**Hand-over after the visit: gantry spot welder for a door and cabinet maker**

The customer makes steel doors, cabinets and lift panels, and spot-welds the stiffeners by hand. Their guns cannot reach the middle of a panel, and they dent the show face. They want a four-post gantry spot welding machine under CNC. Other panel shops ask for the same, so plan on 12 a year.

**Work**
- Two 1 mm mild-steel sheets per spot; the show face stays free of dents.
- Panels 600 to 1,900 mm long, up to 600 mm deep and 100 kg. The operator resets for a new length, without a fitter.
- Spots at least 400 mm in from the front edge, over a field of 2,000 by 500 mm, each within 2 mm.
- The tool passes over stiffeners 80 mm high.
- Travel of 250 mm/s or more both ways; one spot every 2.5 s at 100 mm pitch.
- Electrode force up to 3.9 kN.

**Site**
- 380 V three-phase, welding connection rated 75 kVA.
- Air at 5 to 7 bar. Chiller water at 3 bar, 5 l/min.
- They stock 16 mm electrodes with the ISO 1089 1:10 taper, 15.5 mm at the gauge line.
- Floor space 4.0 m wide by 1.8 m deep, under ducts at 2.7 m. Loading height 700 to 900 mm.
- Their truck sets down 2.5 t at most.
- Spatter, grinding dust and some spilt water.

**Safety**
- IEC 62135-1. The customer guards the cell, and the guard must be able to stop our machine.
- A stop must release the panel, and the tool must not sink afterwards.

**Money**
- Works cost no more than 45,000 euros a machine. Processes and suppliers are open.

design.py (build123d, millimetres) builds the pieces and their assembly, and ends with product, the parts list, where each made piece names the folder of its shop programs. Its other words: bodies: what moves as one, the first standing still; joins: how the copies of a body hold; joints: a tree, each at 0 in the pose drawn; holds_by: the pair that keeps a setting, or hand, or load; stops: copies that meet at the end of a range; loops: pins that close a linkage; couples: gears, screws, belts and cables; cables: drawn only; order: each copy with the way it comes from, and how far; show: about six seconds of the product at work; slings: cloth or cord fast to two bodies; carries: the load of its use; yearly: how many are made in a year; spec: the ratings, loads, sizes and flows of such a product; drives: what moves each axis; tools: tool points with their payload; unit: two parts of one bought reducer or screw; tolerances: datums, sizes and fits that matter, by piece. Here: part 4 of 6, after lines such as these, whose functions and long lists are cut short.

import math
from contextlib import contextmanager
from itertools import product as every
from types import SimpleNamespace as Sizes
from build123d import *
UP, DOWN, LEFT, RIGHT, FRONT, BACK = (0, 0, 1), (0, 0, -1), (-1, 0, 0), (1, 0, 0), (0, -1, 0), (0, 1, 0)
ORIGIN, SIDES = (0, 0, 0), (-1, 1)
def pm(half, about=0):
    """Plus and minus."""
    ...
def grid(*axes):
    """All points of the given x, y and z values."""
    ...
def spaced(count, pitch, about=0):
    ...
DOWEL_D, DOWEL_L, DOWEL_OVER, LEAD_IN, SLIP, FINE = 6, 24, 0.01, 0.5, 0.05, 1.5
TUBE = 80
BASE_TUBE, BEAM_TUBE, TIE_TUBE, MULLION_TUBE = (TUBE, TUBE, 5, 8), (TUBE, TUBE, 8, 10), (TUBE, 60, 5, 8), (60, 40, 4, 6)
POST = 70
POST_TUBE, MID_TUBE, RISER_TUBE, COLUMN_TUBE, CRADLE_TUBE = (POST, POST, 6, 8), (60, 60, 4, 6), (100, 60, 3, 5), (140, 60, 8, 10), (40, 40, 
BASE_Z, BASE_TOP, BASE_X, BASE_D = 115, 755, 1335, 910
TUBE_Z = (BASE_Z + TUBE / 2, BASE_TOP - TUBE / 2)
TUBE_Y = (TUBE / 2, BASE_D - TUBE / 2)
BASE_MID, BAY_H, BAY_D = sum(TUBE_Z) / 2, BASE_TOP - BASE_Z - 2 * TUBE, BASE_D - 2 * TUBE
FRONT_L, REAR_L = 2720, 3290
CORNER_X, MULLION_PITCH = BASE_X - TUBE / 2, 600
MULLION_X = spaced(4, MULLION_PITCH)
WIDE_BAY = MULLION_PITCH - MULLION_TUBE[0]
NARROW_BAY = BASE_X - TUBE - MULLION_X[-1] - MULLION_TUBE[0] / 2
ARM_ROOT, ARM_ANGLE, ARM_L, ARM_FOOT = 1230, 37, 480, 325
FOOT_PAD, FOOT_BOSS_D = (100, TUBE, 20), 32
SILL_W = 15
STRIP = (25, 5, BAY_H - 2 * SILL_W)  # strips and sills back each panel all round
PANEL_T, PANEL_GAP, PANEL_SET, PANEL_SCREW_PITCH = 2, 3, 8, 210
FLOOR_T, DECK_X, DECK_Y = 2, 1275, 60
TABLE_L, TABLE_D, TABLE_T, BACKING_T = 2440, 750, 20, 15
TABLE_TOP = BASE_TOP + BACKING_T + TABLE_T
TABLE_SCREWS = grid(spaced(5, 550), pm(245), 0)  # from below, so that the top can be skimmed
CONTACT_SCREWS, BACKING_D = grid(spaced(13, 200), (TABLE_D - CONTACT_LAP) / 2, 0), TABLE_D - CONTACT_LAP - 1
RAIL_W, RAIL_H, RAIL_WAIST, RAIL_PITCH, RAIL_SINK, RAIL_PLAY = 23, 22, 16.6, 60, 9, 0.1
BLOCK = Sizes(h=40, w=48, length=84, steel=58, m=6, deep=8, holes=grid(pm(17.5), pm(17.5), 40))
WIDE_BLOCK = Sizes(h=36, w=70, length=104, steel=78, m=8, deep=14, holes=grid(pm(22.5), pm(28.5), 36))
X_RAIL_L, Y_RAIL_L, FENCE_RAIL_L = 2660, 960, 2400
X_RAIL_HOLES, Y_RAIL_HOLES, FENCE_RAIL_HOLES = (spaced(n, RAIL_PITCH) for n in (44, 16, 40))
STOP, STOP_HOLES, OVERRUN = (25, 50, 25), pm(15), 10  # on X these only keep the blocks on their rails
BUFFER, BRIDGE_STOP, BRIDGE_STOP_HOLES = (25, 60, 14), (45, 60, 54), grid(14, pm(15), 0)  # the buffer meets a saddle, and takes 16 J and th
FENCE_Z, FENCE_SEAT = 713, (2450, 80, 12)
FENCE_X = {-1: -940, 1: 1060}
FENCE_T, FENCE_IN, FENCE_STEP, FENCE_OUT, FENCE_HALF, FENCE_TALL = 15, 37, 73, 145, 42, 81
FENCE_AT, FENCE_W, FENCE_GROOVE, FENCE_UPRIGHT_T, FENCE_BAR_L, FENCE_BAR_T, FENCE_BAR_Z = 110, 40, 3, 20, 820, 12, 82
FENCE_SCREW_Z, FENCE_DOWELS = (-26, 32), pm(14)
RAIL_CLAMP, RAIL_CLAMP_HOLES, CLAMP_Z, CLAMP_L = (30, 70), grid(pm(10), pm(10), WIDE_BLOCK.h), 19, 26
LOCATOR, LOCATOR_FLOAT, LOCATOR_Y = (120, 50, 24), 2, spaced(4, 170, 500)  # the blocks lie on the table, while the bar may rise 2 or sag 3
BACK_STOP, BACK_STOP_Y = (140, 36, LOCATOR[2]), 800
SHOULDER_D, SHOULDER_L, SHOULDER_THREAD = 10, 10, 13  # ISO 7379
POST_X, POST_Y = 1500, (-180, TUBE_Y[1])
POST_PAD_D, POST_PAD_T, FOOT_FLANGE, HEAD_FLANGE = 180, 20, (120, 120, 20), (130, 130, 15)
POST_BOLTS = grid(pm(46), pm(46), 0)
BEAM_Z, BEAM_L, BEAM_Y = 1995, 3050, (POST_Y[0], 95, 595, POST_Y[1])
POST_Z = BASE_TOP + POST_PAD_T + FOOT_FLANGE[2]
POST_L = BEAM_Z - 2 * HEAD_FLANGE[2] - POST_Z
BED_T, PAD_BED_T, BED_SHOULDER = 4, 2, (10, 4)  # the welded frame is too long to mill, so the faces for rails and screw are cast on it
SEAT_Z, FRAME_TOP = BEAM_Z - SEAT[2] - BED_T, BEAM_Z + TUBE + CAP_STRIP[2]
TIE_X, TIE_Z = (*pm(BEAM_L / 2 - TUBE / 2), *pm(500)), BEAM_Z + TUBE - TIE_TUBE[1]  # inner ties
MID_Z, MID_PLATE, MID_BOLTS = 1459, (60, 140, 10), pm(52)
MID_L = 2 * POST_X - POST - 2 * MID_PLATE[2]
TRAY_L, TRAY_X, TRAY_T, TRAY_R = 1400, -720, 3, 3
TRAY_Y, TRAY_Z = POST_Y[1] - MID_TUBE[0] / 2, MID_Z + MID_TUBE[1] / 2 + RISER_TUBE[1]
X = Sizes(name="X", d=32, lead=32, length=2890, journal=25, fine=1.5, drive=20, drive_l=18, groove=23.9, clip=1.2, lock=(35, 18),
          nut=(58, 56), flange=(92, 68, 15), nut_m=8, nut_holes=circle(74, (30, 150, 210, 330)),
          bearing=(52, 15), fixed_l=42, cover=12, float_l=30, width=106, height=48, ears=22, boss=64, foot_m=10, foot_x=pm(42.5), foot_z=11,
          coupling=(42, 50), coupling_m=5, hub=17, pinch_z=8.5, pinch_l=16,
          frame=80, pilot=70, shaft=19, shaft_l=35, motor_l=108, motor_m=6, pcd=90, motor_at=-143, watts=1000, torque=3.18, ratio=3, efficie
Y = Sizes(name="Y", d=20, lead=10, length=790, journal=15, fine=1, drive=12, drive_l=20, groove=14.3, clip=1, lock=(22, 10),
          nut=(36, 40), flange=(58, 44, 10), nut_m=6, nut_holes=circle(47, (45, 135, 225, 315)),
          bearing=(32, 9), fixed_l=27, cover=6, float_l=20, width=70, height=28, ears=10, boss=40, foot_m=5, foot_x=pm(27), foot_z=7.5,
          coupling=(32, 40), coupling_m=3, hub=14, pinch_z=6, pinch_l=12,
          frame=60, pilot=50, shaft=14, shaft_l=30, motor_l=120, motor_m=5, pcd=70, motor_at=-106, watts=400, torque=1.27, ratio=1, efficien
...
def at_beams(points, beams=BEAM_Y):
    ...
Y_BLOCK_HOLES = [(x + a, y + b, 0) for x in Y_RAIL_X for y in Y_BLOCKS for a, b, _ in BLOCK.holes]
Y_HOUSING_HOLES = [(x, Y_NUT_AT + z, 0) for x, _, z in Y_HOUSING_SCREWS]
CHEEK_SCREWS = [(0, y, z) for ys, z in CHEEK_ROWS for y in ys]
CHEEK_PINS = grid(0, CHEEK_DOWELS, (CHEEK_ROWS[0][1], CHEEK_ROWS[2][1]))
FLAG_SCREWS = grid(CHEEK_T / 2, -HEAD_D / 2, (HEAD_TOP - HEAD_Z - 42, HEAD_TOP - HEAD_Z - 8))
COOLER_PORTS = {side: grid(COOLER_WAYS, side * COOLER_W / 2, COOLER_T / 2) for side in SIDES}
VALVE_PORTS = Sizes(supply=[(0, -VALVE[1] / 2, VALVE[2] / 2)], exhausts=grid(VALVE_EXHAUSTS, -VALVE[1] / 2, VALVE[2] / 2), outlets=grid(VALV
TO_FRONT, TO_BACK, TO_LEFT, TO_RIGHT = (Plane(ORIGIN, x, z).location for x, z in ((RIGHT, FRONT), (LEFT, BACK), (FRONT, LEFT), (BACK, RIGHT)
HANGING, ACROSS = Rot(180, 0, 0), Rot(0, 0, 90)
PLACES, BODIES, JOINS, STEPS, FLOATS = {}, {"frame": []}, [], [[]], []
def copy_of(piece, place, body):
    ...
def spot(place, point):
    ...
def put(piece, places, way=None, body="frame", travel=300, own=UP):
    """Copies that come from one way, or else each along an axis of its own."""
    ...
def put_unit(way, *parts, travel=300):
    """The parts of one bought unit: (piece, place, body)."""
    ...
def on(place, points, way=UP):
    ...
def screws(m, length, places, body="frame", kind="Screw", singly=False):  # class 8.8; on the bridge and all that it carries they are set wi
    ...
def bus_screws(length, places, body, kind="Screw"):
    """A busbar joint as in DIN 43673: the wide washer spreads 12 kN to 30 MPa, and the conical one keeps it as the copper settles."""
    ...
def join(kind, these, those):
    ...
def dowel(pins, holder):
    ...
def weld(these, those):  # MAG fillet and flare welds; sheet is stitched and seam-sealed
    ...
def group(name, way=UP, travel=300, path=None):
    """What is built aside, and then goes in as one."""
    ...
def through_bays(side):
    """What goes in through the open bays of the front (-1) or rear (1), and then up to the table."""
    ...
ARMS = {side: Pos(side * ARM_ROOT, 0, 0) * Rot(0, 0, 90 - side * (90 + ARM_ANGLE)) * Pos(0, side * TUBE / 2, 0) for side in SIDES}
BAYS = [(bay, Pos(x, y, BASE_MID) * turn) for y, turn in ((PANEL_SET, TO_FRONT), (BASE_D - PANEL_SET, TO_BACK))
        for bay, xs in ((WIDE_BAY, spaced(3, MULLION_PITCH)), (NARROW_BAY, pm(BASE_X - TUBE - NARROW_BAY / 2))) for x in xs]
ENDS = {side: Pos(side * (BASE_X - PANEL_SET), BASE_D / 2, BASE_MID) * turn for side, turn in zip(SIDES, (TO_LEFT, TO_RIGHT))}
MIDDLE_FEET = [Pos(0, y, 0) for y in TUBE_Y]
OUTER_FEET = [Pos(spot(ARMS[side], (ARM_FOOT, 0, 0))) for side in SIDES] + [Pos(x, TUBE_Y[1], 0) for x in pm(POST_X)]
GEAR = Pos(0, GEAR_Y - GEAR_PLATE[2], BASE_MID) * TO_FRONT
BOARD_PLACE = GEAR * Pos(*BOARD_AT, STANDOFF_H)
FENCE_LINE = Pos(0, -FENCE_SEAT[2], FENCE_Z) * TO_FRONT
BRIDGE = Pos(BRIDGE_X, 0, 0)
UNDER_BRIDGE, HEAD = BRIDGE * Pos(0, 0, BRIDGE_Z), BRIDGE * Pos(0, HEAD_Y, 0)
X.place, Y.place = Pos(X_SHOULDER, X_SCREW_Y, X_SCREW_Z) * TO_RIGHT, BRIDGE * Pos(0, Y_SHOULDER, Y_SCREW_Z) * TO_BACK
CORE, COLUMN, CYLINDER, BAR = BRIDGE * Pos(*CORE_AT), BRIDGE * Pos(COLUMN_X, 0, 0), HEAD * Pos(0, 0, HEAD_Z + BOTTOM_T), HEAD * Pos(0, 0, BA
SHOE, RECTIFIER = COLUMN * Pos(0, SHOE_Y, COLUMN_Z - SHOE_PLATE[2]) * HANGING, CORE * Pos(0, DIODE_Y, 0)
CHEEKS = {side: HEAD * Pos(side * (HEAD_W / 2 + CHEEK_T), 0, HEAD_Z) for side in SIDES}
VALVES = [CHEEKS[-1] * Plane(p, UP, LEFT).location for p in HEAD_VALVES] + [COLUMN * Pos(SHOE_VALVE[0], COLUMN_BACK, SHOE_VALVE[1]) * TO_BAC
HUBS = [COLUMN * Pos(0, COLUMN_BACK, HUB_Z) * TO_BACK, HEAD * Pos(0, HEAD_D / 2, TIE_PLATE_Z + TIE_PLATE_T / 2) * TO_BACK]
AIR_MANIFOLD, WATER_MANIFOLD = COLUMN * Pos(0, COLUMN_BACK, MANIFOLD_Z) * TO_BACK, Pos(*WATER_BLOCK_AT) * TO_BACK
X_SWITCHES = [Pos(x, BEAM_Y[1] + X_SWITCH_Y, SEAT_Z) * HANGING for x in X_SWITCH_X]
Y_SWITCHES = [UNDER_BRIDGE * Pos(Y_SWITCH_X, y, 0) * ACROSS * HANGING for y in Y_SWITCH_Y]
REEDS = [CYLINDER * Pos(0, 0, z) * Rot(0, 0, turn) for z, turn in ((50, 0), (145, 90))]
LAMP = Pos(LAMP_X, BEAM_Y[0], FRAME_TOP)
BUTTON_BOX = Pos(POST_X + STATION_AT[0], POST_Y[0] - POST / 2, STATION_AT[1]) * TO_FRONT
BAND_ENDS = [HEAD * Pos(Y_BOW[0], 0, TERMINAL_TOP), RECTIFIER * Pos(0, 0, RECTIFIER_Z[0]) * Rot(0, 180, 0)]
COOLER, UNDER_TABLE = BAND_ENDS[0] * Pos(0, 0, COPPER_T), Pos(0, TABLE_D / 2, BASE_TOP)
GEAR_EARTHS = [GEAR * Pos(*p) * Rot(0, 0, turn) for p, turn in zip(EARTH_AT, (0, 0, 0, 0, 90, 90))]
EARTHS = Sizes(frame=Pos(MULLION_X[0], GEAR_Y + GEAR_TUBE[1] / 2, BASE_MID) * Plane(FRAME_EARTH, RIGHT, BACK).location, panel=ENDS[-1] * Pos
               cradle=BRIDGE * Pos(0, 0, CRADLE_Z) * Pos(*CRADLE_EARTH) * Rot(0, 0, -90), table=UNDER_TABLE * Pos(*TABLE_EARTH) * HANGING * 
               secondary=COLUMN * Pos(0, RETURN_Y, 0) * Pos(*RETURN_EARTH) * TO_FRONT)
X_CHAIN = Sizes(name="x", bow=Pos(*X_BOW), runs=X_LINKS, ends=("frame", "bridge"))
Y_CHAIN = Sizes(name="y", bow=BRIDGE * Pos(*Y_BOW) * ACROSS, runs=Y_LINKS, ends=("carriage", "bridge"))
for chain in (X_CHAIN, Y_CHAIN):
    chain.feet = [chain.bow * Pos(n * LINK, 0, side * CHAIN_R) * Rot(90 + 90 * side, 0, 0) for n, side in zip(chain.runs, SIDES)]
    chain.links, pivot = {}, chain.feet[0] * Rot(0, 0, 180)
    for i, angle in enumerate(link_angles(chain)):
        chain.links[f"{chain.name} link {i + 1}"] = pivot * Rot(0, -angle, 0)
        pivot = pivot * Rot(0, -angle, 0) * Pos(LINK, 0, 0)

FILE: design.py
def weld_base():
    def ring(z, way):
        front = put("Front tube", Pos(0, TUBE_Y[0], z), UP)
        cross = put("Cross tube", [Pos(x, BASE_D / 2, z) * ACROSS for x in (*MULLION_X, *pm(CORNER_X))], way)
        rear = put("Rear tube", Pos(0, TUBE_Y[1], z), way)
        weld(cross, front + rear)
        for rail, y, length in zip((front, rear), TUBE_Y, (FRONT_L, REAR_L)):
            weld(put("Tube cap", [Pos(x, y, z) * turn for x, turn in zip(pm(length / 2), (TO_LEFT, TO_RIGHT))]), rail)
        return front, rear, cross

    def stand(piece, points):
        names = put(piece, [Pos(x, y, BASE_MID) for x, y in points], UP)
        standing.update(zip(names, points))
        return names

    standing, inset, under = {}, MULLION_TUBE[1] / 2, Pos(0, 0, BASE_Z - FOOT_PAD[2])
    low = ring(TUBE_Z[0], BACK)
    walls = [stand("Upright", grid(pm(CORNER_X), TUBE_Y[0])) + stand("Mullion", grid(MULLION_X, inset)),
             stand("Upright", grid((*pm(CORNER_X), *pm(REAR_L / 2 - TUBE / 2)), TUBE_Y[1])) + stand("Mullion", grid(MULLION_X, BASE_D - inset)),
             stand("Gear mullion", grid(MULLION_X, GEAR_Y + inset))]
    weld(put("Floor pan", Pos(0, BASE_D / 2, BASE_Z + TUBE), UP, travel=600), low[2])
    weld(put("Gear runner", Pos(0, GEAR_Y - RUNNER / 2, BASE_Z + TUBE + FLOOR_T)), walls[2])
    for i, name in enumerate(put("Gear lug", [GEAR * Pos(x, y, -GEAR_PLATE[2] - GEAR_LUG[2]) for x, y, _ in GEAR_SCREWS], travel=100)):
        weld([name], [walls[2][i // 2]])
    high = ring(TUBE_Z[1], UP)
    for rails in (low, high):
        weld(walls[0], rails[0])
        weld(walls[1], rails[1])
        for mullion, cross in zip(walls[2], rails[2]):
            weld([mullion], [cross])
    for bay, place in BAYS + [(BAY_D, end) for end in ENDS.values()]:
        for x in pm(bay / 2 - STRIP[0] / 2):
            beside = min(standing, key=lambda name: math.dist(standing[name], spot(place, (x, 0, 0))[:2]))
            weld(put("Panel strip", place * Pos(x, 0, -STRIP[1])), [beside])
        for y, (front, rear, cross) in zip(pm((BAY_H - SILL_W) / 2), (low, high)):
            rail = [cross[-1 if place.position.X > 0 else -2]] if bay == BAY_D else rear if place.position.Y > GEAR_Y else front
            weld(put({WIDE_BAY: "Wide sill", NARROW_BAY: "Narrow sill", BAY_D: "End sill"}[bay], place * Pos(0, y, -STRIP[1])), rail)
    for side, piece, foot in zip(SIDES, ("Left arm", "Right arm"), OUTER_FEET):
        arms = [weld(put(piece, ARMS[side] * Pos(0, 0, z), FRONT), rails[0]) for z, rails in zip(TUBE_Z, (low, high))]
        weld(put("Upright", ARMS[side] * Pos(ARM_L - TUBE / 2, 0, BASE_MID), FRONT), arms[0] + arms[1])
        for z, arm in zip(TUBE_Z, arms):
            weld(put("Tube cap", ARMS[side] * Pos(ARM_L, 0, z) * TO_RIGHT), arm)
        weld(put("Foot boss", foot * under, DOWN, travel=50), arms[0])
        for y, tube_under in zip(POST_Y, (arms[1], high[1])):
            weld(put("Post pad", Pos(side * POST_X, y, BASE_TOP)), tube_under)
    weld(put("Foot boss", [foot * under for foot in OUTER_FEET[2:]], DOWN, travel=50), low[1])
    for foot, rail in zip(MIDDLE_FEET, low):
        weld(put("Foot pad", foot * under, DOWN, travel=50), rail)
    weld(put("Fence seat", Pos(0, 0, FENCE_Z) * TO_FRONT), high[0])
    weld(put("Backing plate", Pos(0, TABLE_D / 2, BASE_TOP)), high[0] + high[2][:len(MULLION_X)])
    for x, cross in zip((-DECK_X, TABLE_L / 2), high[2][-2:]):
        weld(put("Side deck", Pos(x, 0, BASE_TOP)), [cross])


def fit_table():
    for i, foot in enumerate(OUTER_FEET + MIDDLE_FEET):
        with group(f"foot {i + 1}", DOWN, 80):
            put_unit(UP, ("Levelling foot", foot, "frame"), ("Foot sole", foot, "frame"))
            if i < len(OUTER_FEET):
                put("Foot nut", foot * Pos(0, 0, BASE_Z - FOOT_PAD[2] - 10), UP, travel=80)
    put("Contact rail", UNDER_TABLE)
    put("Copper table", UNDER_TABLE * Pos(0, 0, BACKING_T))
    for i, side in enumerate(SIDES):
        with through_bays(side):
            screws(8, 25, on(UNDER_TABLE, TABLE_SCREWS[i::2], DOWN))
    with through_bays(1):
        bus_screws(30, on(UNDER_TABLE, CONTACT_SCREWS, DOWN), "frame")
        fit_earths([EARTHS.table])


def fit_earths(places, body="frame", length=10):  # each on bare metal
    put("Earth lug", places, body=body, travel=30)
    put("Lock washer", [place * Pos(0, 0, 2) for place in places], body=body, travel=30)
    screws(6, length, [place * Pos(0, 0, 2 + LOCK_WASHER[2]) for place in places], body)


def fit_electrics():
    with group("gear plate", path=[[0, -10, 0], [-2400, 0, 0]]):
        put("Gear plate", GEAR * Pos(0, 0, -GEAR_PLATE[2]))
        for name, (_, _, _, m, spots) in DEVICES.items():
            put(name, [GEAR * Pos(*at) for at in spots])
            screws(m, 10, [p for at in spots for p in on(GEAR * Pos(*at, EAR[1]), device_holes(name))])
        fit_earths(GEAR_EARTHS)
        put("Standoff", on(GEAR * Pos(*BOARD_AT), BOARD_HOLES), travel=30)
        put("Interface board", BOARD_PLACE)
        screws(3, 6, on(BOARD_PLACE * Pos(0, 0, BOARD[2]), BOARD_HOLES))
    screws(6, 12, on(GEAR, GEAR_SCREWS))
    fit_earths([EARTHS.frame])


def fit_rail(piece, place, holes, screw_l, body):
    put(piece, place, body=body, travel=60)
    screws(6, screw_l, on(place, grid(holes, 0, RAIL_H - RAIL_SINK)), body)


def fit_rail_stops(place, span, screw_l):
    stops = [place * Pos(x, 0, 0) for x in pm(span / 2 + STOP[0] / 2)]
    put("Rail stop", stops, travel=40)
    screws(6, screw_l, [p for stop in stops for p in on(stop, grid(0, STOP_HOLES, STOP[2] - 7))])

def fit_fences():
    with group("fence rail", FRONT):
        put("Fence rail", FENCE_LINE)
        for side, name in zip(SIDES, ("left fence", "right fence")):
            put("Fence block", FENCE_LINE * Pos(FENCE_X[side], 0, 0), (side, 0, 0), name, 400)
    covered = [x for x in FENCE_RAIL_HOLES if any(abs(x - at) < RAIL_PITCH for at in FENCE_X.values())]
    for holes in ([x for x in FENCE_RAIL_HOLES if x not in covered], covered):
        screws(6, 20, on(FENCE_LINE, grid(holes, 0, RAIL_H - RAIL_SINK)))
    STEPS[-1][-1]["aside"] = {"Fence block-1": [200, 0, 0], "Fence block-2": [-200, 0, 0]}
    for side, name in zip(SIDES, ("left fence", "right fence")):  # run on over the rail's ends
        x = FENCE_X[side] + side * FENCE_AT
        clamp = FENCE_LINE * Pos(x, 0, 0) * Rot(0, 0, 180)  # its screw faces down, where a key swings half a turn
        parts = [copy_of("Rail clamp", clamp, name), copy_of("Rail clamp screw", clamp * facing((0, RAIL_W / 2 + CLAMP_L, CLAMP_Z), BACK), name)]
        STEPS[-1].append({"put": parts, "path": [[side * ((FENCE_RAIL_L + RAIL_CLAMP[0]) / 2 + 5) - x, 0, 0], [0, -300, 0]]})
    fit_rail_stops(FENCE_LINE, FENCE_RAIL_L, 25)
    for side, name in zip(SIDES, ("left fence", "right fence")):
        plate = FENCE_LINE * Pos(FENCE_X[side], 0, WIDE_BLOCK.h)
        upright = plate * Pos(side * FENCE_AT, 0, FENCE_T - FENCE_GROOVE)
        bar = Pos(spot(upright, (0, FENCE_BAR_Z, FENCE_UPRIGHT_T)))
        put(f"{name.capitalize()} plate", plate, body=name, travel=40)
        screws(8, 16, on(plate, [(x, y, FENCE_T - 9) for x, y, _ in WIDE_BLOCK.holes]), name)
        screws(6, 12, on(upright, [(x, y, -7) for x, y, _ in RAIL_CLAMP_HOLES]), name)
        post = put("Fence upright", upright, body=name, travel=40)
        screws(8, 20, on(upright, grid(0, FENCE_SCREW_Z, FENCE_UPRIGHT_T - 9)), name)
        dowel(put("Dowel", on(bar, grid(FENCE_DOWELS, FENCE_UPRIGHT_T / 2, FENCE_BAR_T - DOWEL_L)), body=name, travel=40), post)
        put("Fence bar", bar, body=name)
        screws(10, 25, bar * Pos(0, FENCE_UPRIGHT_T / 2, FENCE_BAR_T), name)
        for i, (piece, y) in enumerate(zip(("Locator", "Locator", "Back stop"), (*LOCATOR_Y[::3], BACK_STOP_Y)), 1):
            lying = put(piece, bar * Pos(0, y, TABLE_TOP - FENCE_Z - FENCE_BAR_Z) * Rot(0, 0, 90 - 90 * side), body=f"{name} block {i}")
            keeper = put("Shoulder screw", bar * Pos(0, y, FENCE_BAR_T), body=name, travel=40)
            FLOATS.append(Sizes(name=f"{name} block {i}", fence=name, at=spot(bar, (0, y, FENCE_BAR_T + SHOULDER_L / 2)), block=lying[0], screw=keeper[0]))


def fit_posts():
    corners = [Pos(x, y, POST_Z) for x, y in grid(pm(POST_X), POST_Y)]
    for i, (corner, piece, turn) in enumerate(zip(corners, ("Plain post", "Rear post", "Control post", "Rear post"), (0, 0, 0, 180))):
        with group(f"post {i + 1}"):
            post = put(piece, corner * Rot(0, 0, turn))
            for flange, end in (("Foot flange", corner * HANGING), ("Head flange", corner * Pos(0, 0, POST_L))):
                plate = weld(put(flange, end), post)
                weld(put("Gusset", [end * Rot(0, 0, a) * Pos(POST / 2, 0, 0) * HANGING for a in range(0, 360, 90)], own=RIGHT), post + plate)
        screws(12, 35, on(corner, POST_BOLTS), singly=True)
    plates = [Pos(x, POST_Y[1], MID_Z) * turn for x, turn in zip(pm(MID_L / 2), (TO_LEFT, TO_RIGHT))]
    with group("mid rail", BACK):
        rail = put("Mid rail", Pos(0, POST_Y[1], MID_Z))
        weld(put("Mid rail plate", plates), rail)
        riser = weld(put("Tray riser", Pos(TRAY_X, TRAY_Y + RISER_TUBE[0] / 2, TRAY_Z - RISER_TUBE[1] / 2)), rail)
        weld(put("Chain tray", Pos(TRAY_X, TRAY_Y, TRAY_Z)), riser)
    screws(6, 16, [p for plate in plates for p in on(plate, grid(0, MID_BOLTS, 0), DOWN)])


def fit_top_frame():
    with group("top frame"):
        beams, ties, seats = [put("Top beam", Pos(0, BEAM_Y[0], BEAM_Z + TUBE / 2))], [], []
        for piece, near, far in zip(("Short tie", "Long tie", "Short tie"), BEAM_Y, BEAM_Y[1:]):
            ties.append(put(piece, [Pos(x, (near + far) / 2, TIE_Z + TIE_TUBE[1] / 2) * ACROSS for x in TIE_X], BACK))
            beams.append(put("Top beam", Pos(0, far, BEAM_Z + TUBE / 2), BACK))
            weld(ties[-1], beams[-2] + beams[-1])
        for i, (beam, y, kind) in enumerate(zip(beams, BEAM_Y, ("Rail", "Switch", "Stop", "Rail"))):
            weld(put("Tube cap", [Pos(x, y, BEAM_Z + TUBE / 2) * turn for x, turn in zip(pm(BEAM_L / 2), (TO_LEFT, TO_RIGHT))]), beam)
            seats.append((kind, Pos(0, y, SEAT_Z), weld(put(f"{kind} seat", Pos(0, y, SEAT_Z + BED_T), DOWN), beam)))
            weld(put("Lamp strip" if i == 0 else "Cap strip", Pos(0, y, BEAM_Z + TUBE)), beam)
            if y in POST_Y:
                weld(put("Beam pad", [Pos(x, y, BEAM_Z - HEAD_FLANGE[2]) for x in pm(POST_X)], DOWN), beam)
        for kind, x, tie in zip(("Fixed", "Floating"), pm(SUPPORT_PAD_X), ties[1]):
            face = Pos(x, X_SCREW_Y, X_SCREW_Z + X.height)
            seats.append((kind, face, weld(put(f"{kind} pad", face * Pos(0, 0, PAD_BED_T), DOWN), [tie])))
        weld(put("Motor seat", X.place * Pos(0, MOTOR_SEAT_UP, X.motor_at + MOTOR_PLATE_T), LEFT), ties[1][:1])
        for kind, face, seat in seats:
            STEPS[-1].append({"put": [copy_of(f"{kind} bed", face, "frame")], "in_place": "poured"})
            join("glue", STEPS[-1][-1]["put"], seat)
    screws(12, 30, [p for x, y in grid(pm(POST_X), POST_Y) for p in on(Pos(x, y, POST_Z + POST_L), POST_BOLTS, DOWN)], singly=True)


def fit_spindle(s, nut_at, housing_l, plate_screws, plate_m, still, moved):
    """A ball screw with its nut and supports, then coupling, motor plate, reducer and servo. Supports and plate are shifted in line with the nut."""
    n, spin, at = s.name, f"{s.name.lower()} screw", lambda z: s.place * Pos(0, 0, z)
    ahead, behind = (spot(Rot(*s.place.orientation), way) for way in (UP, DOWN))
    with group(f"{n} spindle", DOWN, 150):
        screw = put_unit(UP, (f"{n} ball screw", s.place, spin), (f"{n} ball nut", at(nut_at), moved))[:1]
        put(f"{n} nut housing", at(nut_at), ahead, moved, s.length - nut_at + housing_l)
        screws(s.nut_m, 2 * s.flange[2], on(at(nut_at - s.flange[2]), s.nut_holes, DOWN), moved)
        put_unit(behind, (f"{n} fixed support", s.place, still), (f"{n} fixed bearings", s.place, spin))
        put(f"{n} lock nut", at(-s.rings_l - s.lock[1]), behind, spin)
        join("press", put_unit(ahead, (f"{n} floating support", at(s.float_at), still), (f"{n} floating bearing", at(s.float_at), spin))[1:], screw)
        put(f"{n} circlip", at(s.length + s.bearing[1]), ahead, spin, 40)
    screws(s.foot_m, 7 * s.foot_m + (5 if s is Y else 0), on(s.place, grid(s.foot_x, s.foot_m + 1 - s.ears, (*pm(s.foot_z, s.fixed_at), s.float_at)), FRONT), still, singly=True)
    hub = at(s.motor_at + MOTOR_PLATE_T + 2) * Rot(0, 0, 180)
    coupling = put(f"{n} coupling", hub, behind, spin)
    plate, geared = at(s.motor_at), s.ratio > 1
    fast = f"{n.lower()} rotor" if geared else spin
    if geared:
        with group("reducer", behind):
            put(f"{n} motor plate", plate, body=still)
            parts = (("output", spin), ("input", fast), ("flange", still), ("ring", still), ("adapter", still))
            reducer = put_unit(behind, *[(f"Reducer {part}", plate, body) for part, body in parts])
            screws(5, 45, on(plate * Pos(0, 0, REDUCER_TIE_SEAT), REDUCER_TIES, DOWN), still)
            screws(s.motor_m, 25, on(plate * Pos(0, 0, MOTOR_PLATE_T), s.motor_holes), still)
    else:
        put(f"{n} motor plate", plate, behind, still)
    screws(plate_m, 20, on(at(s.motor_at + plate_m + 1), plate_screws, DOWN), still)
    rotor = put_unit(behind, (f"{n} servo", at(s.servo_at), still), (f"{n} servo rotor", at(s.servo_at), fast))[1:]
    screws(s.motor_m, 20, on(at(s.servo_at - MOTOR_FLANGE_T), s.motor_holes, DOWN), still)
    if geared:
        screws(4, 16, on(plate, [REDUCER_PINCH], BACK), fast)
        join("clamp", reducer[1:2], rotor)
    screws(s.coupling_m, s.pinch_l, on(hub, s.pinch, BACK), spin, singly=True)
    join("clamp", coupling, screw + (reducer[:1] if geared else rotor))


def fit_bridge():
    for y in BEAM_Y:
        rail = Pos(0, y, SEAT_Z) * HANGING
        fit_rail("X rail", rail, X_RAIL_HOLES, 30, "frame")
        for x in (*X_BLOCKS, CRADLE_BLOCK) if y in BEAM_Y[2:] else X_BLOCKS:  # run on over the rail's right end
            name = copy_of("Rail block", BRIDGE * rail * Pos(x, 0, 0), "bridge")
            STEPS[-1].append({"put": [name], "path": [[(X_RAIL_L + BLOCK.length) / 2 + 5 - x - BRIDGE_X, 0, 0], [0, 0, -150]]})
        if y != BEAM_Y[2]:
            fit_rail_stops(rail, X_RAIL_L + 2 * OVERRUN, 30)
    for x, turn in zip(BRIDGE_STOP_X, (180, 0)):
        place = Pos(x, BEAM_Y[2], SEAT_Z) * HANGING * Rot(0, 0, turn)
        stop = put("Bridge stop", place, travel=70)
        screws(10, 60, on(place * Pos(0, 0, BRIDGE_STOP[2] - 11), BRIDGE_STOP_HOLES))
        join("glue", put("Bridge buffer", place * Pos(-BUFFER[0] / 2, 0, BRIDGE_STOP[2] - BUFFER[2]), travel=40), stop)
    fit_spindle(X, BRIDGE_X - X_HOUSING[2] / 2 - X_SHOULDER, X_HOUSING[2], shifted(MOTOR_SEAT_HOLES, y=MOTOR_SEAT_UP), 8, "frame", "bridge")
    with group("bridge", DOWN):
        plate = put("Bridge plate", UNDER_BRIDGE, body="bridge")
        dowel(put("Dowel", on(UNDER_BRIDGE, grid(SADDLE_DOWELS, BEAM_Y, BRIDGE_T - DOWEL_L / 2)), body="bridge", travel=40), plate)
        for piece, beams in (("Short saddle", BEAM_Y[:2]), ("Long saddle", BEAM_Y[2:])):
            put(piece, [UNDER_BRIDGE * Pos(0, y, BRIDGE_T) for y in beams], body="bridge")
    screws(6, 35, on(UNDER_BRIDGE * Pos(0, 0, 7), at_beams(X_BLOCK_HOLES), DOWN), "bridge")
    screws(8, 25, on(UNDER_BRIDGE, [(z - X_HOUSING[2] / 2, X_SCREW_Y + x, 9) for x, _, z in X_HOUSING_SCREWS], DOWN), "bridge")
    spacer = UNDER_BRIDGE * Pos(BRIDGE_W / 2, HANGER_Y, 0)
    put("Vane spacer", spacer, RIGHT, "bridge")
    put("Switch vane", spacer * Pos(HANGER_SPACER[2], 0, HANGER_TOP - BRIDGE_Z), RIGHT, "bridge")
    screws(5, 30, on(spacer, grid(HANGER_SPACER[2] + HANGER[1], HANGER_HOLES, BRIDGE_T / 2), RIGHT), "bridge")
    put("Chain bracket", UNDER_BRIDGE * Pos(0, 0, -CHAIN_BRACKET_T), DOWN, "bridge", 100)
    screws(6, 16, on(UNDER_BRIDGE * Pos(0, 0, -CHAIN_BRACKET_T), CHAIN_BRACKET_SCREWS, DOWN), "bridge")
    for places, body, length in ((X_SWITCHES, "frame", 16), (Y_SWITCHES, "bridge", 12)):
        put("Proximity switch", places, body=body)
        screws(3, length, [p for place in places for p in on(place, grid(SWITCH_HOLES, 0, SWITCH[2] - 4))], body)
    join("glue", put("Cable clip", [Pos(x, BEAM_Y[1] + TUBE / 2, (SEAT_Z + BEAM_Z) / 2) * TO_BACK for x in spaced(7, 380, -180)], travel=30), ["Switch seat-1"])
    join("glue", put("Cable clip", [UNDER_BRIDGE * Pos(-BRIDGE_W / 2, y, BRIDGE_T / 2) * TO_LEFT for y in spaced(4, 255, 280)], body="bridge", travel=30), plate)


def fit_carriage():
    for x in Y_RAIL_X:
        spacer = UNDER_BRIDGE * Pos(x, Y_RAIL_Y, 0) * ACROSS * HANGING
        rail = spacer * Pos(0, 0, Y_SPACER[2])
        put("Y rail spacer", spacer, body="bridge")
        fit_rail("Y rail", rail, Y_RAIL_HOLES, 45, "bridge")
        for y in Y_BLOCKS[::-1]:
            put("Rail block", rail * Pos(HEAD_Y + y - Y_RAIL_Y, 0, 0), FRONT, "carriage", Y_RAIL_L)
    for y, turn in zip(Y_STOP_Y, (0, 180)):
        place = UNDER_BRIDGE * Pos(Y_STOP_X, y, 0) * HANGING * Rot(0, 0, turn)
        stop = put("Y stop", place, body="bridge")
        screws(8, 30, on(place, grid(0, Y_STOP_HOLES, Y_STOP_STEPS[0])), "bridge")
        join("glue", put("Y buffer", place * Pos(0, Y_BUFFER / 2, Y_STOP_STEPS[1] - Y_BUFFER), body="bridge"), stop)
    fit_spindle(Y, HEAD_Y + Y_NUT_AT - Y_SHOULDER, Y.nut[1], grid(Y_PLATE_SCREWS, Y.height + BRIDGE_T / 2, 0), 6, "bridge", "carriage")
    carriage = HEAD * Pos(0, 0, HEAD_TOP - CARRIAGE_T)
    put("Carriage", carriage, DOWN, "carriage")
    screws(6, 50, on(carriage * Pos(0, 0, 7), Y_BLOCK_HOLES, DOWN), "carriage")
    screws(6, 30, on(carriage * Pos(0, 0, 7), Y_HOUSING_HOLES, DOWN), "carriage")


def insulated_screws(length, places, body):
    put("Insulating sleeve", places, body=body, travel=30)
    put("Washer M8", [place * Pos(0, 0, SLEEVE_FLANGE[1]) for place in places], body=body, travel=30)
    screws(8, length, [place * Pos(0, 0, SLEEVE_FLANGE[1] + WASHER[2]) for place in places], body)


def fit_transformer():
    floor, top = BRIDGE * Pos(0, 0, CRADLE_Z), BRIDGE * Pos(0, 0, CRADLE_TOP_Z)
    with group("cradle", DOWN, 200):
        plates = put("Cradle floor", floor, body="bridge")
        posts = put("Cradle post", [floor * Pos(x, y, CRADLE_FLOOR_T) for x, y, _ in CRADLE_POSTS], body="bridge")
        weld(posts, plates + put("Cradle top", top, body="bridge"))
    screws(6, 30, on(top, at_beams(CRADLE_BLOCK_HOLES, BEAM_Y[2:]), DOWN), "bridge")
    screws(8, 20, on(top, at_beams(CRADLE_SCREWS, BEAM_Y[2:]), DOWN), "bridge")
    join("snap", put("Small bush", on(floor * Pos(0, 0, CRADLE_FLOOR_T), HOSE_HOLES), body="bridge", travel=30), plates)
    fit_earths([EARTHS.cradle], "bridge", 12)
    put("Core seat", CORE * Pos(0, 0, -CORE_H - CORE_SEAT[2]), LEFT, "bridge", 400)
    halves = [CORE, CORE * Rot(0, 180, 0)]
    with group("transformer", path=[[0, 0, 35], [0, -410, 0], [500, 0, 0]]):
        coil = put("Primary coil", CORE, body="bridge")
        put("Centre tap", CORE * Pos(0, TAP_Y, 0), FRONT, "bridge")
        with group("rectifier", FRONT):
            put("Rectifier block", RECTIFIER, body="bridge")
            put("Water plug", on(RECTIFIER, PASSES[:2]) + on(RECTIFIER, CROSSINGS[1:2], FRONT) + on(RECTIFIER, CROSSINGS[2:], BACK), body="bridge", travel=30)
            put("Small fitting", RECTIFIER_FITTINGS, body="bridge", travel=30)
            put("Thermostat", THERMOSTAT, body="bridge", travel=30)
        put("Diode", [half * facing((DIODE_SEAT - RECTIFIER_T / 2, DIODE_Y, -LUG_Z), LEFT) for half in halves], body="bridge")
        turns = []
        for i, (side, half) in enumerate(zip(SIDES, halves), 1):
            with group(f"turn {i}", (side, 0, 0)):
                turns += put("Secondary turn", half * Pos(-TURN_X, 0, 0), body="bridge")
                join("braze", put("Cooling loop", half * Pos(-TURN_X, 0, 0), BACK, "bridge", 320), turns[-1:])
        stacks, springs = [half * Plane((-COIL[0] / 2 - TURN_T, DIODE_Y, -LUG_Z), UP, LEFT).location for half in halves], DIODE_INSULATOR[2] + THRUST_T
        for piece, z in (("Diode insulator", 0), ("Thrust disc", DIODE_INSULATOR[2]), ("Disc spring", springs), ("Disc spring", springs + DISC_SPRING[2]), ("Diode yoke", springs + DISC_STACK)):
            put(piece, [stack * Pos(0, 0, z) for stack in stacks], body="bridge")
        screws(8, 70, [p for stack in stacks for p in on(stack * Pos(0, -DIODE_Y, 0), grid(0, DIODE_SCREWS, springs + DISC_STACK + DIODE_YOKE[2]))], "bridge")
        bus_screws(30, on(halves[1], grid(-COIL[0] / 2 - TURN_T, TAP_Y, TAP_SCREWS), LEFT), "bridge")
        for half, z in every(halves, pm(CORE_H / 2)):
            turns += put("Cut core", half * Pos(0, 0, z), body="bridge", own=RIGHT)
        join("glue", turns, coil)
        for i, union in enumerate(put("Tube union", UNIONS, body="bridge", travel=30)):
            join("press", [union], [f"Cooling loop-{i // 2 + 1}"])
    put("Core clamp", CORE * Pos(0, 0, CORE_H), FRONT, "bridge", 400)
    put("Core rod", on(floor * Pos(*CORE_AT[:2]), grid(CORE_RODS, 0, CORE_ROD_L - 14)), DOWN, "bridge", CORE_ROD_L + 10)
    put("Lock nut M8", on(CORE, grid(CORE_RODS, 0, CORE_H + CORE_CLAMP[2])) + on(floor * Pos(*CORE_AT[:2]), grid(CORE_RODS, 0, 0), DOWN), body="bridge", travel=15)


RECTIFIER_FITTINGS, THERMOSTAT = on(RECTIFIER, PASSES[2:]) + on(RECTIFIER, CROSSINGS[:1], FRONT), RECTIFIER * facing(THERMOSTAT_AT, FRONT)
UNIONS, BRANCH = on(CORE, grid(pm(TURN_X), LOOP_END, pm((COIL[2] + LOOP_TUBE[0]) / 2)), FRONT), VALVES[0] * Plane(VALVE_PORTS.outlets[1], UP, BACK).location
BAR_FITTINGS, SHOE_FITTINGS = on(BAR, [BAR_INLET, BAR_OUTLET], BACK), on(SHOE, SHOE_PORTS, FRONT)
COOLER_FITTINGS = {side: on(COOLER, ports, (0, side, 0)) for side, ports in COOLER_PORTS.items()}
FLOW_CONTROLS = [CYLINDER * Pos(*CYLINDER_PORTS[i]) * TO_FRONT * Rot(0, 0, turn) for i, turn in ((0, 55), (1, 165), (3, 200))]


def fit_valve(place, body, outlets):
    put_unit(spot(Rot(*place.orientation), UP), ("Valve", place, body), ("Valve coil", place, body), travel=60)
    screws(4, 30, on(place * Pos(0, 0, VALVE[2]), VALVE_HOLES), body)
    put("Large fitting", on(place, VALVE_PORTS.supply, FRONT) + on(place, outlets, BACK), body=body, travel=30)
    put("Small silencer", on(place, VALVE_PORTS.exhausts, FRONT), body=body, travel=30)


def fit_return_column():
    flange = COLUMN * Pos(0, COLUMN_Y, BRIDGE_Z - COLUMN_FLANGE[2])
    with group("column", path=[[0, 0, -2], [-500, 0, 0], [0, 0, 25], [0, -1300, 0]]):
        column = put("Return column", COLUMN * Pos(0, COLUMN_Y, COLUMN_Z), body="bridge")
        weld(put("Column flange", flange, body="bridge"), column)
        foot = weld(put("Shoe plate", SHOE, body="bridge"), column)
        weld(put("Shoe guard", [SHOE * Pos(x, 0, 0) for x in pm((SHOE_PLATE[0] - SHOE_GUARD[0]) / 2)], body="bridge"), foot)
    screws(10, 30, on(flange, COLUMN_SCREWS, DOWN), "bridge", singly=True)
    shoe = COLUMN * Pos(0, SHOE_Y, SHOE_Z)
    swivel = shoe * Pos(0, 0, COPPER_T + SHOE_INSULATOR[2])
    with group("shoe", BACK):
        put("Contact shoe", shoe, body="shoe")
        put("Shoe insulator", shoe * Pos(0, 0, COPPER_T), body="shoe")
        put("Shoe swivel", swivel, body="shoe")
        put("Contact pad", on(shoe, CONTACT_PADS, DOWN), body="shoe")
        insulated_screws(40, on(swivel * Pos(0, 0, SWIVEL_FLANGE[2]), CONTACT_PADS), "shoe")
        put_unit(UP, ("Shoe cylinder", SHOE, "bridge"), ("Shoe piston", SHOE, "shoe"), ("Shoe switch", SHOE, "bridge"))
        put("Small fitting", SHOE_FITTINGS, body="bridge", travel=30)
    screws(10, 30, on(SHOE * Pos(0, 0, -SHOE_PLATE[2]), SHOE_HOLES[::2], DOWN), "bridge")
    join("snap", put("Large bush", on(COLUMN, [(x, COLUMN_BACK, z) for x, z in COLUMN_WAYS], BACK), body="bridge", travel=20), column)
    put("Return insulator", COLUMN * Pos(0, RETURN_Y + RETURN_T, RETURN_Z[0]), FRONT, "bridge", 100)
    put("Return bar", COLUMN * Pos(0, RETURN_Y, RETURN_Z[0]), FRONT, "bridge", 100)
    insulated_screws(35, on(COLUMN, grid(0, RETURN_Y, RETURN_SCREWS), FRONT), "bridge")
    fit_earths([EARTHS.secondary], "bridge", 14)
    put("Return strap", COLUMN * Pos(0, RETURN_Y, STRAP_Z[0]), FRONT, "bridge")
    bus_screws(25, on(COLUMN * Pos(0, RETURN_Y - COPPER_T, 0), STRAP_SCREWS[1::2], FRONT), "bridge", "Button screw")
    bus_screws(25, on(COLUMN * Pos(0, RETURN_Y - COPPER_T, 0), STRAP_SCREWS[::2], FRONT), "shoe", "Button screw")
    busbar = BRIDGE * Pos(0, 0, CORE_AT[2] + LUG_Z)
    put("Busbar", busbar, (-1, -1, 0), "bridge", 50)
    bus_screws(40, on(CORE, grid(-COIL[0] / 2 - TURN_T - COPPER_T, TAP_Y, TAP_SCREWS), LEFT), "bridge")
    bus_screws(25, on(busbar, grid(BUSBAR_SCREWS, RETURN_Y - COPPER_T, 0), FRONT), "bridge")
    fit_valve(VALVES[2], "bridge", VALVE_PORTS.outlets)
    for piece, place, holes in (("Signal hub", HUBS[0], HUB_HOLES), ("Air manifold", AIR_MANIFOLD, MANIFOLD_HOLES)):
        put(piece, place, body="bridge")
        screws(4, 30, on(place, grid(holes, 0, HUB[2])), "bridge")


def fasten_cheeks(pins, holes):
    for side, cheek in zip(SIDES, ("Left cheek-1", "Right cheek-1")):
        dowel(put("Dowel", on(CHEEKS[side], pins, (-side, 0, 0)), body="carriage", travel=30, own=DOWN), [cheek])
        screws(8, 20, on(CHEEKS[side] * Pos(-side * 9, 0, 0), holes, (side, 0, 0)), "carriage")


def fit_head():
    slide, socket = HEAD * Pos(0, 0, SLIDE_Z), BAR * HANGING
    with group("head", DOWN, 90):
        put("Cylinder plate", HEAD * Pos(0, 0, HEAD_Z), body="carriage")
        put("Guide bush", [CYLINDER * Pos(*p) for p in GUIDES], body="carriage")
        screws(5, 16, on(CYLINDER * Pos(0, 0, BUSH_FLANGE), at_beams(GUIDES, BUSH_HOLES)), "carriage")
        put_unit(UP, ("Weld cylinder", CYLINDER, "carriage"), ("Piston rod", CYLINDER, "slide"), *[("Cylinder barrel", CYLINDER * Pos(0, 0, cap[1]), "carriage") for cap in CYLINDER_CAPS[:2]])
        put("Reed switch", REEDS, body="carriage", own=BACK)
        screws(3, 6, [p for reed in REEDS for p in on(reed, shifted(CYLINDER_HOLES[-1:], 11), RIGHT)], "carriage")
        screws(10, 35, on(CYLINDER * Pos(0, 0, 11 - BOTTOM_T), CYLINDER_HOLES, DOWN), "carriage")
        put("Pilot check", FLOW_CONTROLS[0], body="carriage", travel=40)  # keeps the head up if the air fails
        put("Flow control", FLOW_CONTROLS[1:], body="carriage", travel=40)
        put("Large silencer", on(CYLINDER, CYLINDER_PORTS[2:3], FRONT), body="carriage", travel=40)
        put("Joint nut", CYLINDER * Pos(0, 0, JOINT_Z), DOWN, "slide", 50)  # locks the floating joint on the piston rod
        with group("slide", DOWN, 350):
            put("Slide plate", slide, body="slide")
            put("Guide rod", on(slide * Pos(0, 0, SLIDE[2] - GUIDE_SEAT), GUIDES), body="slide")
            screws(8, 25, on(slide * Pos(0, 0, 9), GUIDES, DOWN), "slide")
            put("Slide insulator", slide * Pos(0, 0, -INSULATOR[2]), DOWN, "slide")
            put("Electrode bar", BAR, DOWN, "slide")
            insulated_screws(30, on(slide * Pos(0, 0, SLIDE[2] / 2), SLIDE_SCREWS), "slide")
            with group("floating joint"):
                put("Floating joint", CYLINDER * Pos(0, 0, JOINT_Z), body="slide")
                put("Joint nut", slide * Pos(0, 0, SLIDE[2]), DOWN, "slide", 50)
        put("Left cheek", CHEEKS[-1], LEFT, "carriage")
        put("Tie plate", HEAD * Pos(0, 0, TIE_PLATE_Z), RIGHT, "carriage")
        put("Right cheek", CHEEKS[1], RIGHT, "carriage")
        fasten_cheeks(CHEEK_PINS[1::2], CHEEK_SCREWS[len(CARRIAGE_SCREWS):])
    fasten_cheeks(CHEEK_PINS[::2], CHEEK_SCREWS[:len(CARRIAGE_SCREWS)])
    with group("socket", DOWN, 100):
        put("Holder socket", socket, body="slide")
        for z, way in zip(pm((SOCKET_L - SEAL_GROOVE[1]) / 2, SOCKET_L / 2), (UP, DOWN)):
            put("O ring", socket * Pos(0, 0, z), way, "slide", 30)
    screws(6, 20, on(socket * Pos(0, 0, SOCKET_T - 7), SOCKET_HOLES), "slide")
    with group("holder", DOWN, 80):  # it comes out with its tube and electrode after a drop of 74
        holder = put("Electrode holder", socket * Pos(0, 0, SOCKET_L), body="slide")
        carrier = put("Tube carrier", socket * Pos(0, 0, SOCKET_L - HOLDER_SPIGOT), UP, "slide", 30)
        join("solder", carrier, holder + put("Water tube", BAR * Pos(0, 0, WATER_TUBE_TOP - WATER_TUBE[2]), UP, "slide"))
    join("press", put("Electrode", socket * Pos(0, 0, SOCKET_L + HOLDER_L), DOWN, "slide", 60), holder)
    put("Small fitting", BAR_FITTINGS, body="slide", travel=30)
    put("Y vane", CHEEKS[-1] * Pos(0, -HEAD_D / 2, HEAD_TOP - HEAD_Z), FRONT, "carriage", 50)
    screws(4, 30, on(CHEEKS[-1] * Pos(0, -FLAG_T, 0), FLAG_SCREWS, FRONT), "carriage")
    fit_valve(VALVES[0], "carriage", VALVE_PORTS.outlets[:1])  # stroke: at rest the first outlet lifts; the second pushes, and opens the pilot check
    put("Branch fitting", BRANCH, body="carriage", travel=30)
    fit_valve(VALVES[1], "carriage", VALVE_PORTS.outlets[1:])  # second piston, for the welding force: vented at rest
    put("Port plug", on(VALVES[1], VALVE_PORTS.outlets[:1], BACK), body="carriage", travel=30)
    put("Signal hub", HUBS[1], body="carriage", travel=50)
    screws(4, 30, on(HUBS[1], grid(HUB_HOLES, 0, HUB[2])), "carriage")


def clamp_strap(place, body):
    put("Clamp plate", place, body=body, travel=30)
    bus_screws(35, on(place, grid(0, CLAMP_HOLES, CLAMP_PLATE[2])), body)

def fit_chain(chain, way, screw_lengths):
    with group(f"{chain.name} chain", *way):
        put("Lower chain foot", chain.feet[0], body=chain.ends[0])
        for piece, body, place in [*[("Chain link", *link) for link in chain.links.items()], ("Upper chain foot", chain.ends[1], chain.feet[1])]:
            eye = put(piece, place, body=body, travel=LINK, own=RIGHT)
            join("press", put("Chain pin", [place * facing((0, side * CHAIN_W / 2, 0), (0, side, 0)) for side in SIDES], body=body, travel=20), eye)
    for foot, body, length in zip(chain.feet, chain.ends, screw_lengths):
        screws(6, length, on(foot, grid(CHAIN_HOLE, CHAIN_HOLES, CHAIN_BAR[1] - CHAIN_H / 2)), body)


def fit_conductors():
    shelf = HEAD * Pos(0, 0, SHELF_TOP)
    arm, insulator = shelf * Pos(SHELF_X[0], 0, 0), shelf * Pos(STANDOFF_X, 0, -SHELF_T)
    with group("shelf", RIGHT):
        put("Shelf arm", arm, body="carriage")
        put("Chain shelf", shelf, DOWN, "carriage")
        screws(6, 25, on(arm, grid(SHELF_ARM[0] / 2, SHELF_SCREWS, -SHELF_T), DOWN), "carriage")
        put("Terminal insulator", insulator, DOWN, "carriage")
        screws(6, 25, on(insulator * Pos(0, 0, SHELF_T), STANDOFF_SCREWS), "carriage")
        put("Terminal bar", HEAD * Pos(0, 0, TERMINAL_TOP), RIGHT, "carriage")
        screws(6, 25, on(insulator, grid(STANDOFF_BLOCK[0] / 2 + COPPER_T, TERMINAL_SCREWS, -STANDOFF_BLOCK[2] / 2), RIGHT), "carriage")
    screws(8, 30, on(arm * Pos(SHELF_ARM[0], 0, 0), SHELF_ARM_SCREWS, RIGHT), "carriage")
    fit_chain(Y_CHAIN, (RIGHT, 300), (14, 14))
    for end, body in zip(BAND_ENDS, Y_CHAIN.ends):
        put("Band end", end, RIGHT, body, 200)
    clamp_strap(BAND_ENDS[1] * Pos(0, 0, COPPER_T), "bridge")
    with group("band cooler", RIGHT, 200):
        put("Band cooler", COOLER, body="carriage")
        put("Small fitting", COOLER_FITTINGS[-1] + COOLER_FITTINGS[1], body="carriage", travel=30)
    bus_screws(45, on(COOLER, grid(0, CLAMP_HOLES, COOLER_T)), "carriage")
    put("Angle bar", BAR, DOWN, "slide", 120)
    bus_screws(30, on(BAR, grid(ANGLE_SCREWS, 0, -COPPER_T), DOWN), "slide")
    ends = {body: HEAD * Pos(x, 0, SHUNT_CLAMP) * TO_RIGHT for body, x in (("carriage", SHUNT_X[0]), ("slide", SHUNT_X[1] - SHUNT_T))}
    put_unit(UP, ("Shunt", HEAD * Pos(sum(SHUNT_X) / 2, 0, SHUNT_ROOT), "carriage"), *[("Shunt end", end * ACROSS, body) for body, end in ends.items()], travel=120)
    for body, end in ends.items():
        clamp_strap(end * Pos(0, 0, SHUNT_T), body)
    fit_chain(X_CHAIN, (LEFT, 100), (20, 20))
    for body, z, way in zip(X_CHAIN.ends, (TRAY_Z, BRIDGE_Z), (DOWN, UP)):
        put("Lock nut M6", on(Pos(X_CHAIN_END, X_BOW[1], z), grid(0, CHAIN_HOLES, 0), way), body=body, travel=30)


def fit_controls():
    put("Water manifold", WATER_MANIFOLD)
    screws(5, 10, on(WATER_MANIFOLD * Pos(0, 0, -TRAY_T), WATER_BLOCK_HOLES, DOWN))
    duct = Pos(-POST_X - POST / 2, POST_Y[1], DUCT_Z)
    put("Duct", duct, LEFT)
    screws(5, 8, on(duct, grid(-DUCT_T, 0, DUCT_SCREWS), LEFT), kind="Button screw")
    put("Duct lid", duct, LEFT)
    put("Lamp base", LAMP)
    screws(4, 12, on(LAMP * Pos(0, 0, LAMP_FOOT[1]), LAMP_HOLES))
    put("Lamp body", LAMP * Pos(0, 0, LAMP_BODY - 45))
    for i, piece in enumerate(("Green lamp", "Amber lamp", "Red lamp", "Lamp cap")):
        put(piece, LAMP * Pos(0, 0, LAMP_BODY + i * LAMP_TIER))
    buttons = zip(("Halt button", "Start button", "Start button"), on(BUTTON_BOX, grid(0, BUTTONS, STATION[2])))
    put_unit(FRONT, ("Button box", BUTTON_BOX, "frame"), ("Box gland", BUTTON_BOX * facing((0, -STATION[1] / 2, STATION[2] / 2), FRONT), "frame"), *[(*b, "frame") for b in buttons])
    screws(4, 12, on(BUTTON_BOX * Pos(0, 0, 5), STATION_HOLES))
    bracket = put("Pendant bracket", HOOK_PLACE, RIGHT)
    screws(5, 10, on(Pos(POST_X + POST / 2 + HOOK_T, POST_Y[0], 0), HOOK_SCREWS, RIGHT))
    pendant = [copy_of(piece, PENDANT_PLACE * Pos(*point), "frame") for piece, point in (("Pendant", ORIGIN), ("Pendant grip", ORIGIN), ("Emergency stop", EMERGENCY_AT))]
    STEPS[-1].append({"put": pendant, "path": [list(spot(Rot(0, PENDANT_TILT, 0), (0, 0, 45))), [300, 0, 0]]})
    join("rests", pendant[:1], bracket)  # hangs by its two studs, and lifts off


def close_base():
    left, right = ENDS[-1], ENDS[1]
    with group("supply panel", LEFT, 150):
        put("Supply panel", left)
        for piece, at, holes in (("Isolator", ISOLATOR_AT, ISOLATOR_HOLES), ("Entry plate", ENTRY_AT[-1], ENTRY_HOLES), ("Air unit", AIR_UNIT_AT, AIR_UNIT_HOLES), ("Dump valve", DUMP_AT, DUMP_HOLES)):
            put(piece, left * Pos(*at, PANEL_T))
            screws(5, 10, on(left * Pos(*at), holes, DOWN))
        put("Mains gland", left * Pos(*MAINS_AT, PANEL_T))
        put("Mains gland nut", left * Pos(*MAINS_AT) * HANGING)
        fit_earths([EARTHS.panel], length=14)
        put("Lock nut M6", left * Pos(*PANEL_EARTH[:2], PANEL_T))
        filters = [left * Pos(*at, PANEL_T) for at in VENTS_AT]
        put("Fan filter", filters)
        screws(4, 20, [p for place in filters for p in on(place * Pos(0, 0, FILTER_T), FAN_HOLES)])
        put("Lock nut M4", [p for place in filters for p in on(place * Pos(0, 0, -PANEL_T), FAN_HOLES, DOWN)])
    with group("fan panel", RIGHT, 150):
        put("Fan panel", right)
        put("Fan", right * Pos(*FAN_AT) * HANGING)
        put("Fan filter", right * Pos(*FAN_AT, PANEL_T))
        screws(4, 20, on(right * Pos(*FAN_AT, PANEL_T + FILTER_T), FAN_HOLES))
        put("Cord hook", right * Pos(*CORD_HOOK_AT, PANEL_T))
        screws(6, 14, on(right * Pos(*CORD_HOOK_AT, PANEL_T + CORD_HOOK_T), CORD_HOOK_HOLES))
        put("Lock nut M6", on(right * Pos(*CORD_HOOK_AT), CORD_HOOK_HOLES, DOWN))
        put("Cable gland", on(right * Pos(*ENTRY_AT[1], PANEL_T), grid(GLANDS, 0, 0)))
        put("Cable gland nut", on(right * Pos(*ENTRY_AT[1]), grid(GLANDS, 0, 0), DOWN))
    for piece, width in (("Wide panel", WIDE_BAY), ("Narrow panel", NARROW_BAY)):
        put(piece, [place for bay, place in BAYS if bay == width], travel=5)
    screws(5, 8, [p for bay, place in BAYS + [(BAY_D, left), (BAY_D, right)] for p in on(place * Pos(0, 0, PANEL_T), panel_screws(bay))], kind="Button screw")


for stage in (weld_base, fit_table, fit_electrics, close_base, fit_fences, fit_posts, fit_top_frame, fit_bridge, fit_carriage, fit_transformer, fit_return_column, fit_head, fit_conductors, fit_controls):
    stage()


# ---------------------------------------------------------------- cables and tubes

# Cable ties hold the looms to the chains' feet, the tray and the top frame, and are not drawn
CABLES, FRAMES = [], {"frame": Pos(), "bridge": BRIDGE, "carriage": HEAD, "slide": HEAD}
SHEATH, TUBE_BLUE, EARTH = "black rubber", "#1668d8 plastic", "#9cc020 plastic"


def cable(d, finish, *legs, bend=0, coiled=()):
    """Each leg is a body and the corners of the way on it. Corners are rounded to three and a half diameters, or to bend; those of a coil wholly."""
    through = []
    for body, *corners in legs:
        points = [Vector(spot(FRAMES.get(body, Pos()), corner)) for corner in corners]
        runs = [b - a for a, b in zip(points, points[1:])]
        marks = [(points[0], runs[0])]
        for i, (corner, before, after) in enumerate(zip(points[1:], runs, runs[1:])):
            room = min(before.length * (0.49 if i else 0.9), after.length * (0.49 if i + 2 < len(runs) else 0.9))
            cut = room if corners[i + 1] in coiled else min(room, max(bend, 3.5 * d) * math.tan(math.radians(max(before.get_angle(after), 30)) / 2))
            marks += [(corner - before.normalized() * cut, before), (corner + after.normalized() * cut, after)]
        marks = [*marks, (points[-1], runs[-1])] if body in FRAMES else [((points[0] + points[1]) / 2, runs[0])]
        through += [[body, [round(v, 1) for v in point], [round(v, 3) for v in run.normalized()]] for point, run in marks]
    CABLES.append({"d": d, "finish": finish, "through": through})


def beside(corners, offset):
    """The same way, run alongside."""
    points, offset = [Vector(corner) for corner in corners], Vector(offset)
    runs, way = [(b - a).normalized() for a, b in zip(points, points[1:])], []
    for point, before, after in zip(points, runs[:1] + runs, runs + runs[-1:]):
        offset -= before * (offset.dot(before + after) / before.dot(before + after))
        way.append(tuple(point + offset))
    return way


def along(chain, lane, inset=0, way=1):
    """Legs through all links, from the lower foot to the upper (1) or back (-1)."""
    return [(body, *[spot(link, (x, -lane, inset)) for x in (0, LINK)[::way]]) for body, link in chain.links.items()][::way]


def at(body, place, point):
    return spot(FRAMES[body].inverse() * place, point)


def terminal(name, side, x, depth, copy=0):
    """On the top (1) or bottom (-1) of a device."""
    return spot(GEAR * Pos(*DEVICES[name][4][copy]), (x, side * DEVICES[name][1] / 2, depth))


def board_terminal(name):
    return spot(BOARD_PLACE, (*BOARD_TERMINALS[name], 5))


def lug(body, place, reach):
    """Straight into an earth lug's barrel."""
    return [at(body, place, (-x, 0, BARREL_Z)) for x in (reach, 11)]


def jumper(d, z, a, b, finish=SHEATH):
    cable(d, finish, ("frame", a, (*a[:2], z), (*b[:2], z), b))


def wire_base():
    inlet, switch = spot(ENDS[-1], (*MAINS_AT, 1.2 * MAINS_M)), spot(ENDS[-1], (*ISOLATOR_AT, -88))
    breaker, fan = terminal("Breaker", 1, 0, 35), spot(ENDS[1], (FAN_AT[0] - FAN[0] / 2, FAN_AT[1] - 45, -30))
    cable(MAINS_D, SHEATH, ("frame", inlet, (-1100, *inlet[1:]), (-1100, *switch[1:]), switch))
    cable(EARTH_D, EARTH, ("frame", (-1315, inlet[1], inlet[2] + MAINS_D / 2), *lug("frame", GEAR_EARTHS[0], 400)))
    cable(EARTH_D, EARTH, ("frame", *lug("frame", GEAR_EARTHS[1], 140)[::-1], *lug("frame", EARTHS.frame, 90)))
    cable(EARTH_D, EARTH, ("frame", *lug("frame", GEAR_EARTHS[2], 330)[::-1], *lug("frame", EARTHS.panel, 70)))
    cable(EARTH_D, EARTH, ("frame", *lug("frame", GEAR_EARTHS[3], 190)[::-1], *lug("frame", EARTHS.table, 340)))
    jumper(MAINS_D, 620, spot(ENDS[-1], (ISOLATOR_AT[0], ISOLATOR_AT[1] + 35, -60)), breaker)
    jumper(MAINS_D, 272, terminal("Breaker", -1, 0, 35), terminal("Contactor", -1, 0, 35))
    jumper(MAINS_D, 662, terminal("Contactor", 1, 0, 75), terminal("Weld inverter", 1, -120, 75))
    jumper(10, 300, terminal("Contactor", -1, 40, 22), terminal("Drive breaker", -1, 10, 22))
    jumper(10, 570, terminal("Drive breaker", 1, -10, 34), terminal("Line filter", 1, 0, 34))
    jumper(6, 560, terminal("Breaker", 1, 35, 12), terminal("Power supply", 1, -35, 12))
    jumper(6, 585, terminal("Power supply", 1, 35, 12), terminal("Motion controller", 1, -50, 12))
    jumper(6, 595, terminal("Power supply", 1, 25, 12), terminal("Safety relay", 1, -14, 12))
    jumper(6, 605, terminal("Safety relay", 1, -14, 22), terminal("Contactor", 1, 40, 22))
    jumper(6, 425, terminal("Safety relay", -1, -14, 22), terminal("Motion controller", -1, 55, 22))
    jumper(6, 615, terminal("Safety relay", 1, 14, 12), terminal("Weld inverter", 1, -195, 12))
    jumper(6, 625, terminal("Motion controller", 1, 20, 32), terminal("Weld inverter", 1, -195, 32))
    for i in (0, 1):
        jumper(10, 632 + 12 * i, terminal("Line filter", 1, 10 - 20 * i, 52), terminal("Servo drive", 1, 15, 52, i))
        jumper(6, 585 + 10 * i, terminal("Motion controller", 1, 50 - 15 * i, 32), terminal("Servo drive", 1, -15, 32, i))
        jumper(6, 585 + 10 * i, terminal("Safety relay", 1, 14 - 14 * i, 68), terminal("Servo drive", 1, -15, 68, i))
    supply, link = board_terminal("supply"), terminal("Motion controller", -1, BOARD_AT[0] + BOARD_TERMINALS["controller"][0] - DEVICES["Motion controller"][4][0][0], 15)
    cable(6, SHEATH, ("frame", link, board_terminal("controller")))
    source = terminal("Power supply", -1, 35, 15)
    cable(6, SHEATH, ("frame", source, (*source[:2], 320), (-290, source[1], 320), (-290, source[1], 405), (*supply[:2], 405), supply))
    source = board_terminal("fan")
    cable(4, SHEATH, ("frame", source, (*source[:2], 225), (1150, source[1], 225), (1150, source[1], fan[2]), (fan[0], source[1], fan[2]), fan))


GROMMET, DUCT_X = spot(ENDS[-1], (*ENTRY_AT[-1], 0)), -POST_X - POST / 2 - 20
TO_DUCT = [GROMMET, (-1535, *GROMMET[1:]), (-1535, 1000, GROMMET[2]), (-1535, 1000, 690), (DUCT_X, 1000, 790), (DUCT_X, 1000, 935), (DUCT_X, 882, 935)]
TO_TRAY = [(DUCT_X, 882, 1520), (DUCT_X, 928, 1590), (DUCT_X, 928, 1710), (-1440, 928, 1710), (-1330, 895, 1571), (-900, 895, 1571)]
TO_TOP = [(DUCT_X, 882, 1885), (-1583, 882, 1950), (-1583, 882, 2101), (-1583, 790, 2101), (-1546, 720, 2101), (-1546, 620, 2101)]
SOURCES = {"earth": lug("frame", GEAR_EARTHS[4], 0)[1], "bond": lug("frame", GEAR_EARTHS[5], 0)[1], "weld 1": terminal("Weld inverter", -1, -90, 0), "weld 2": terminal("Weld inverter", -1, -120, 0),
           "valves": terminal("Safety relay", -1, 0, 30), "dump": terminal("Safety relay", -1, 14, 30), "signals": terminal("Motion controller", -1, -25, 30), "flow": terminal("Motion controller", -1, -40, 30),
           "pressure": terminal("Motion controller", -1, -55, 30), **{name: board_terminal(name) for name in BOARD_TERMINALS},
           **{f"{axis} {lead}": terminal("Servo drive", -1, x, 0, i) for i, axis in enumerate("XY") for lead, x in (("motor", 15), ("encoder", -15))}}


def from_base(name):
    """From a device along the floor, and round the gear plate to the entry plate."""
    *way, (_, y, z) = beside([GROMMET, (-1020, *GROMMET[1:]), (-1020, GROMMET[1], 240), (-1020, 360, 240), (-500, 360, 240)], (0, *LANES[name][1:]))
    x, depth, top = SOURCES[name]
    rise = [(x, y, top)] if depth == GEAR_Y - GEAR_PLATE[2] else [(x, depth, top), (x, depth, z)]
    return [*rise, (x, y, z), *way[:0:-1]]


def up_duct(name, onward):
    return beside(TO_DUCT + onward, (0, *LANES[name][1:]))[1:]
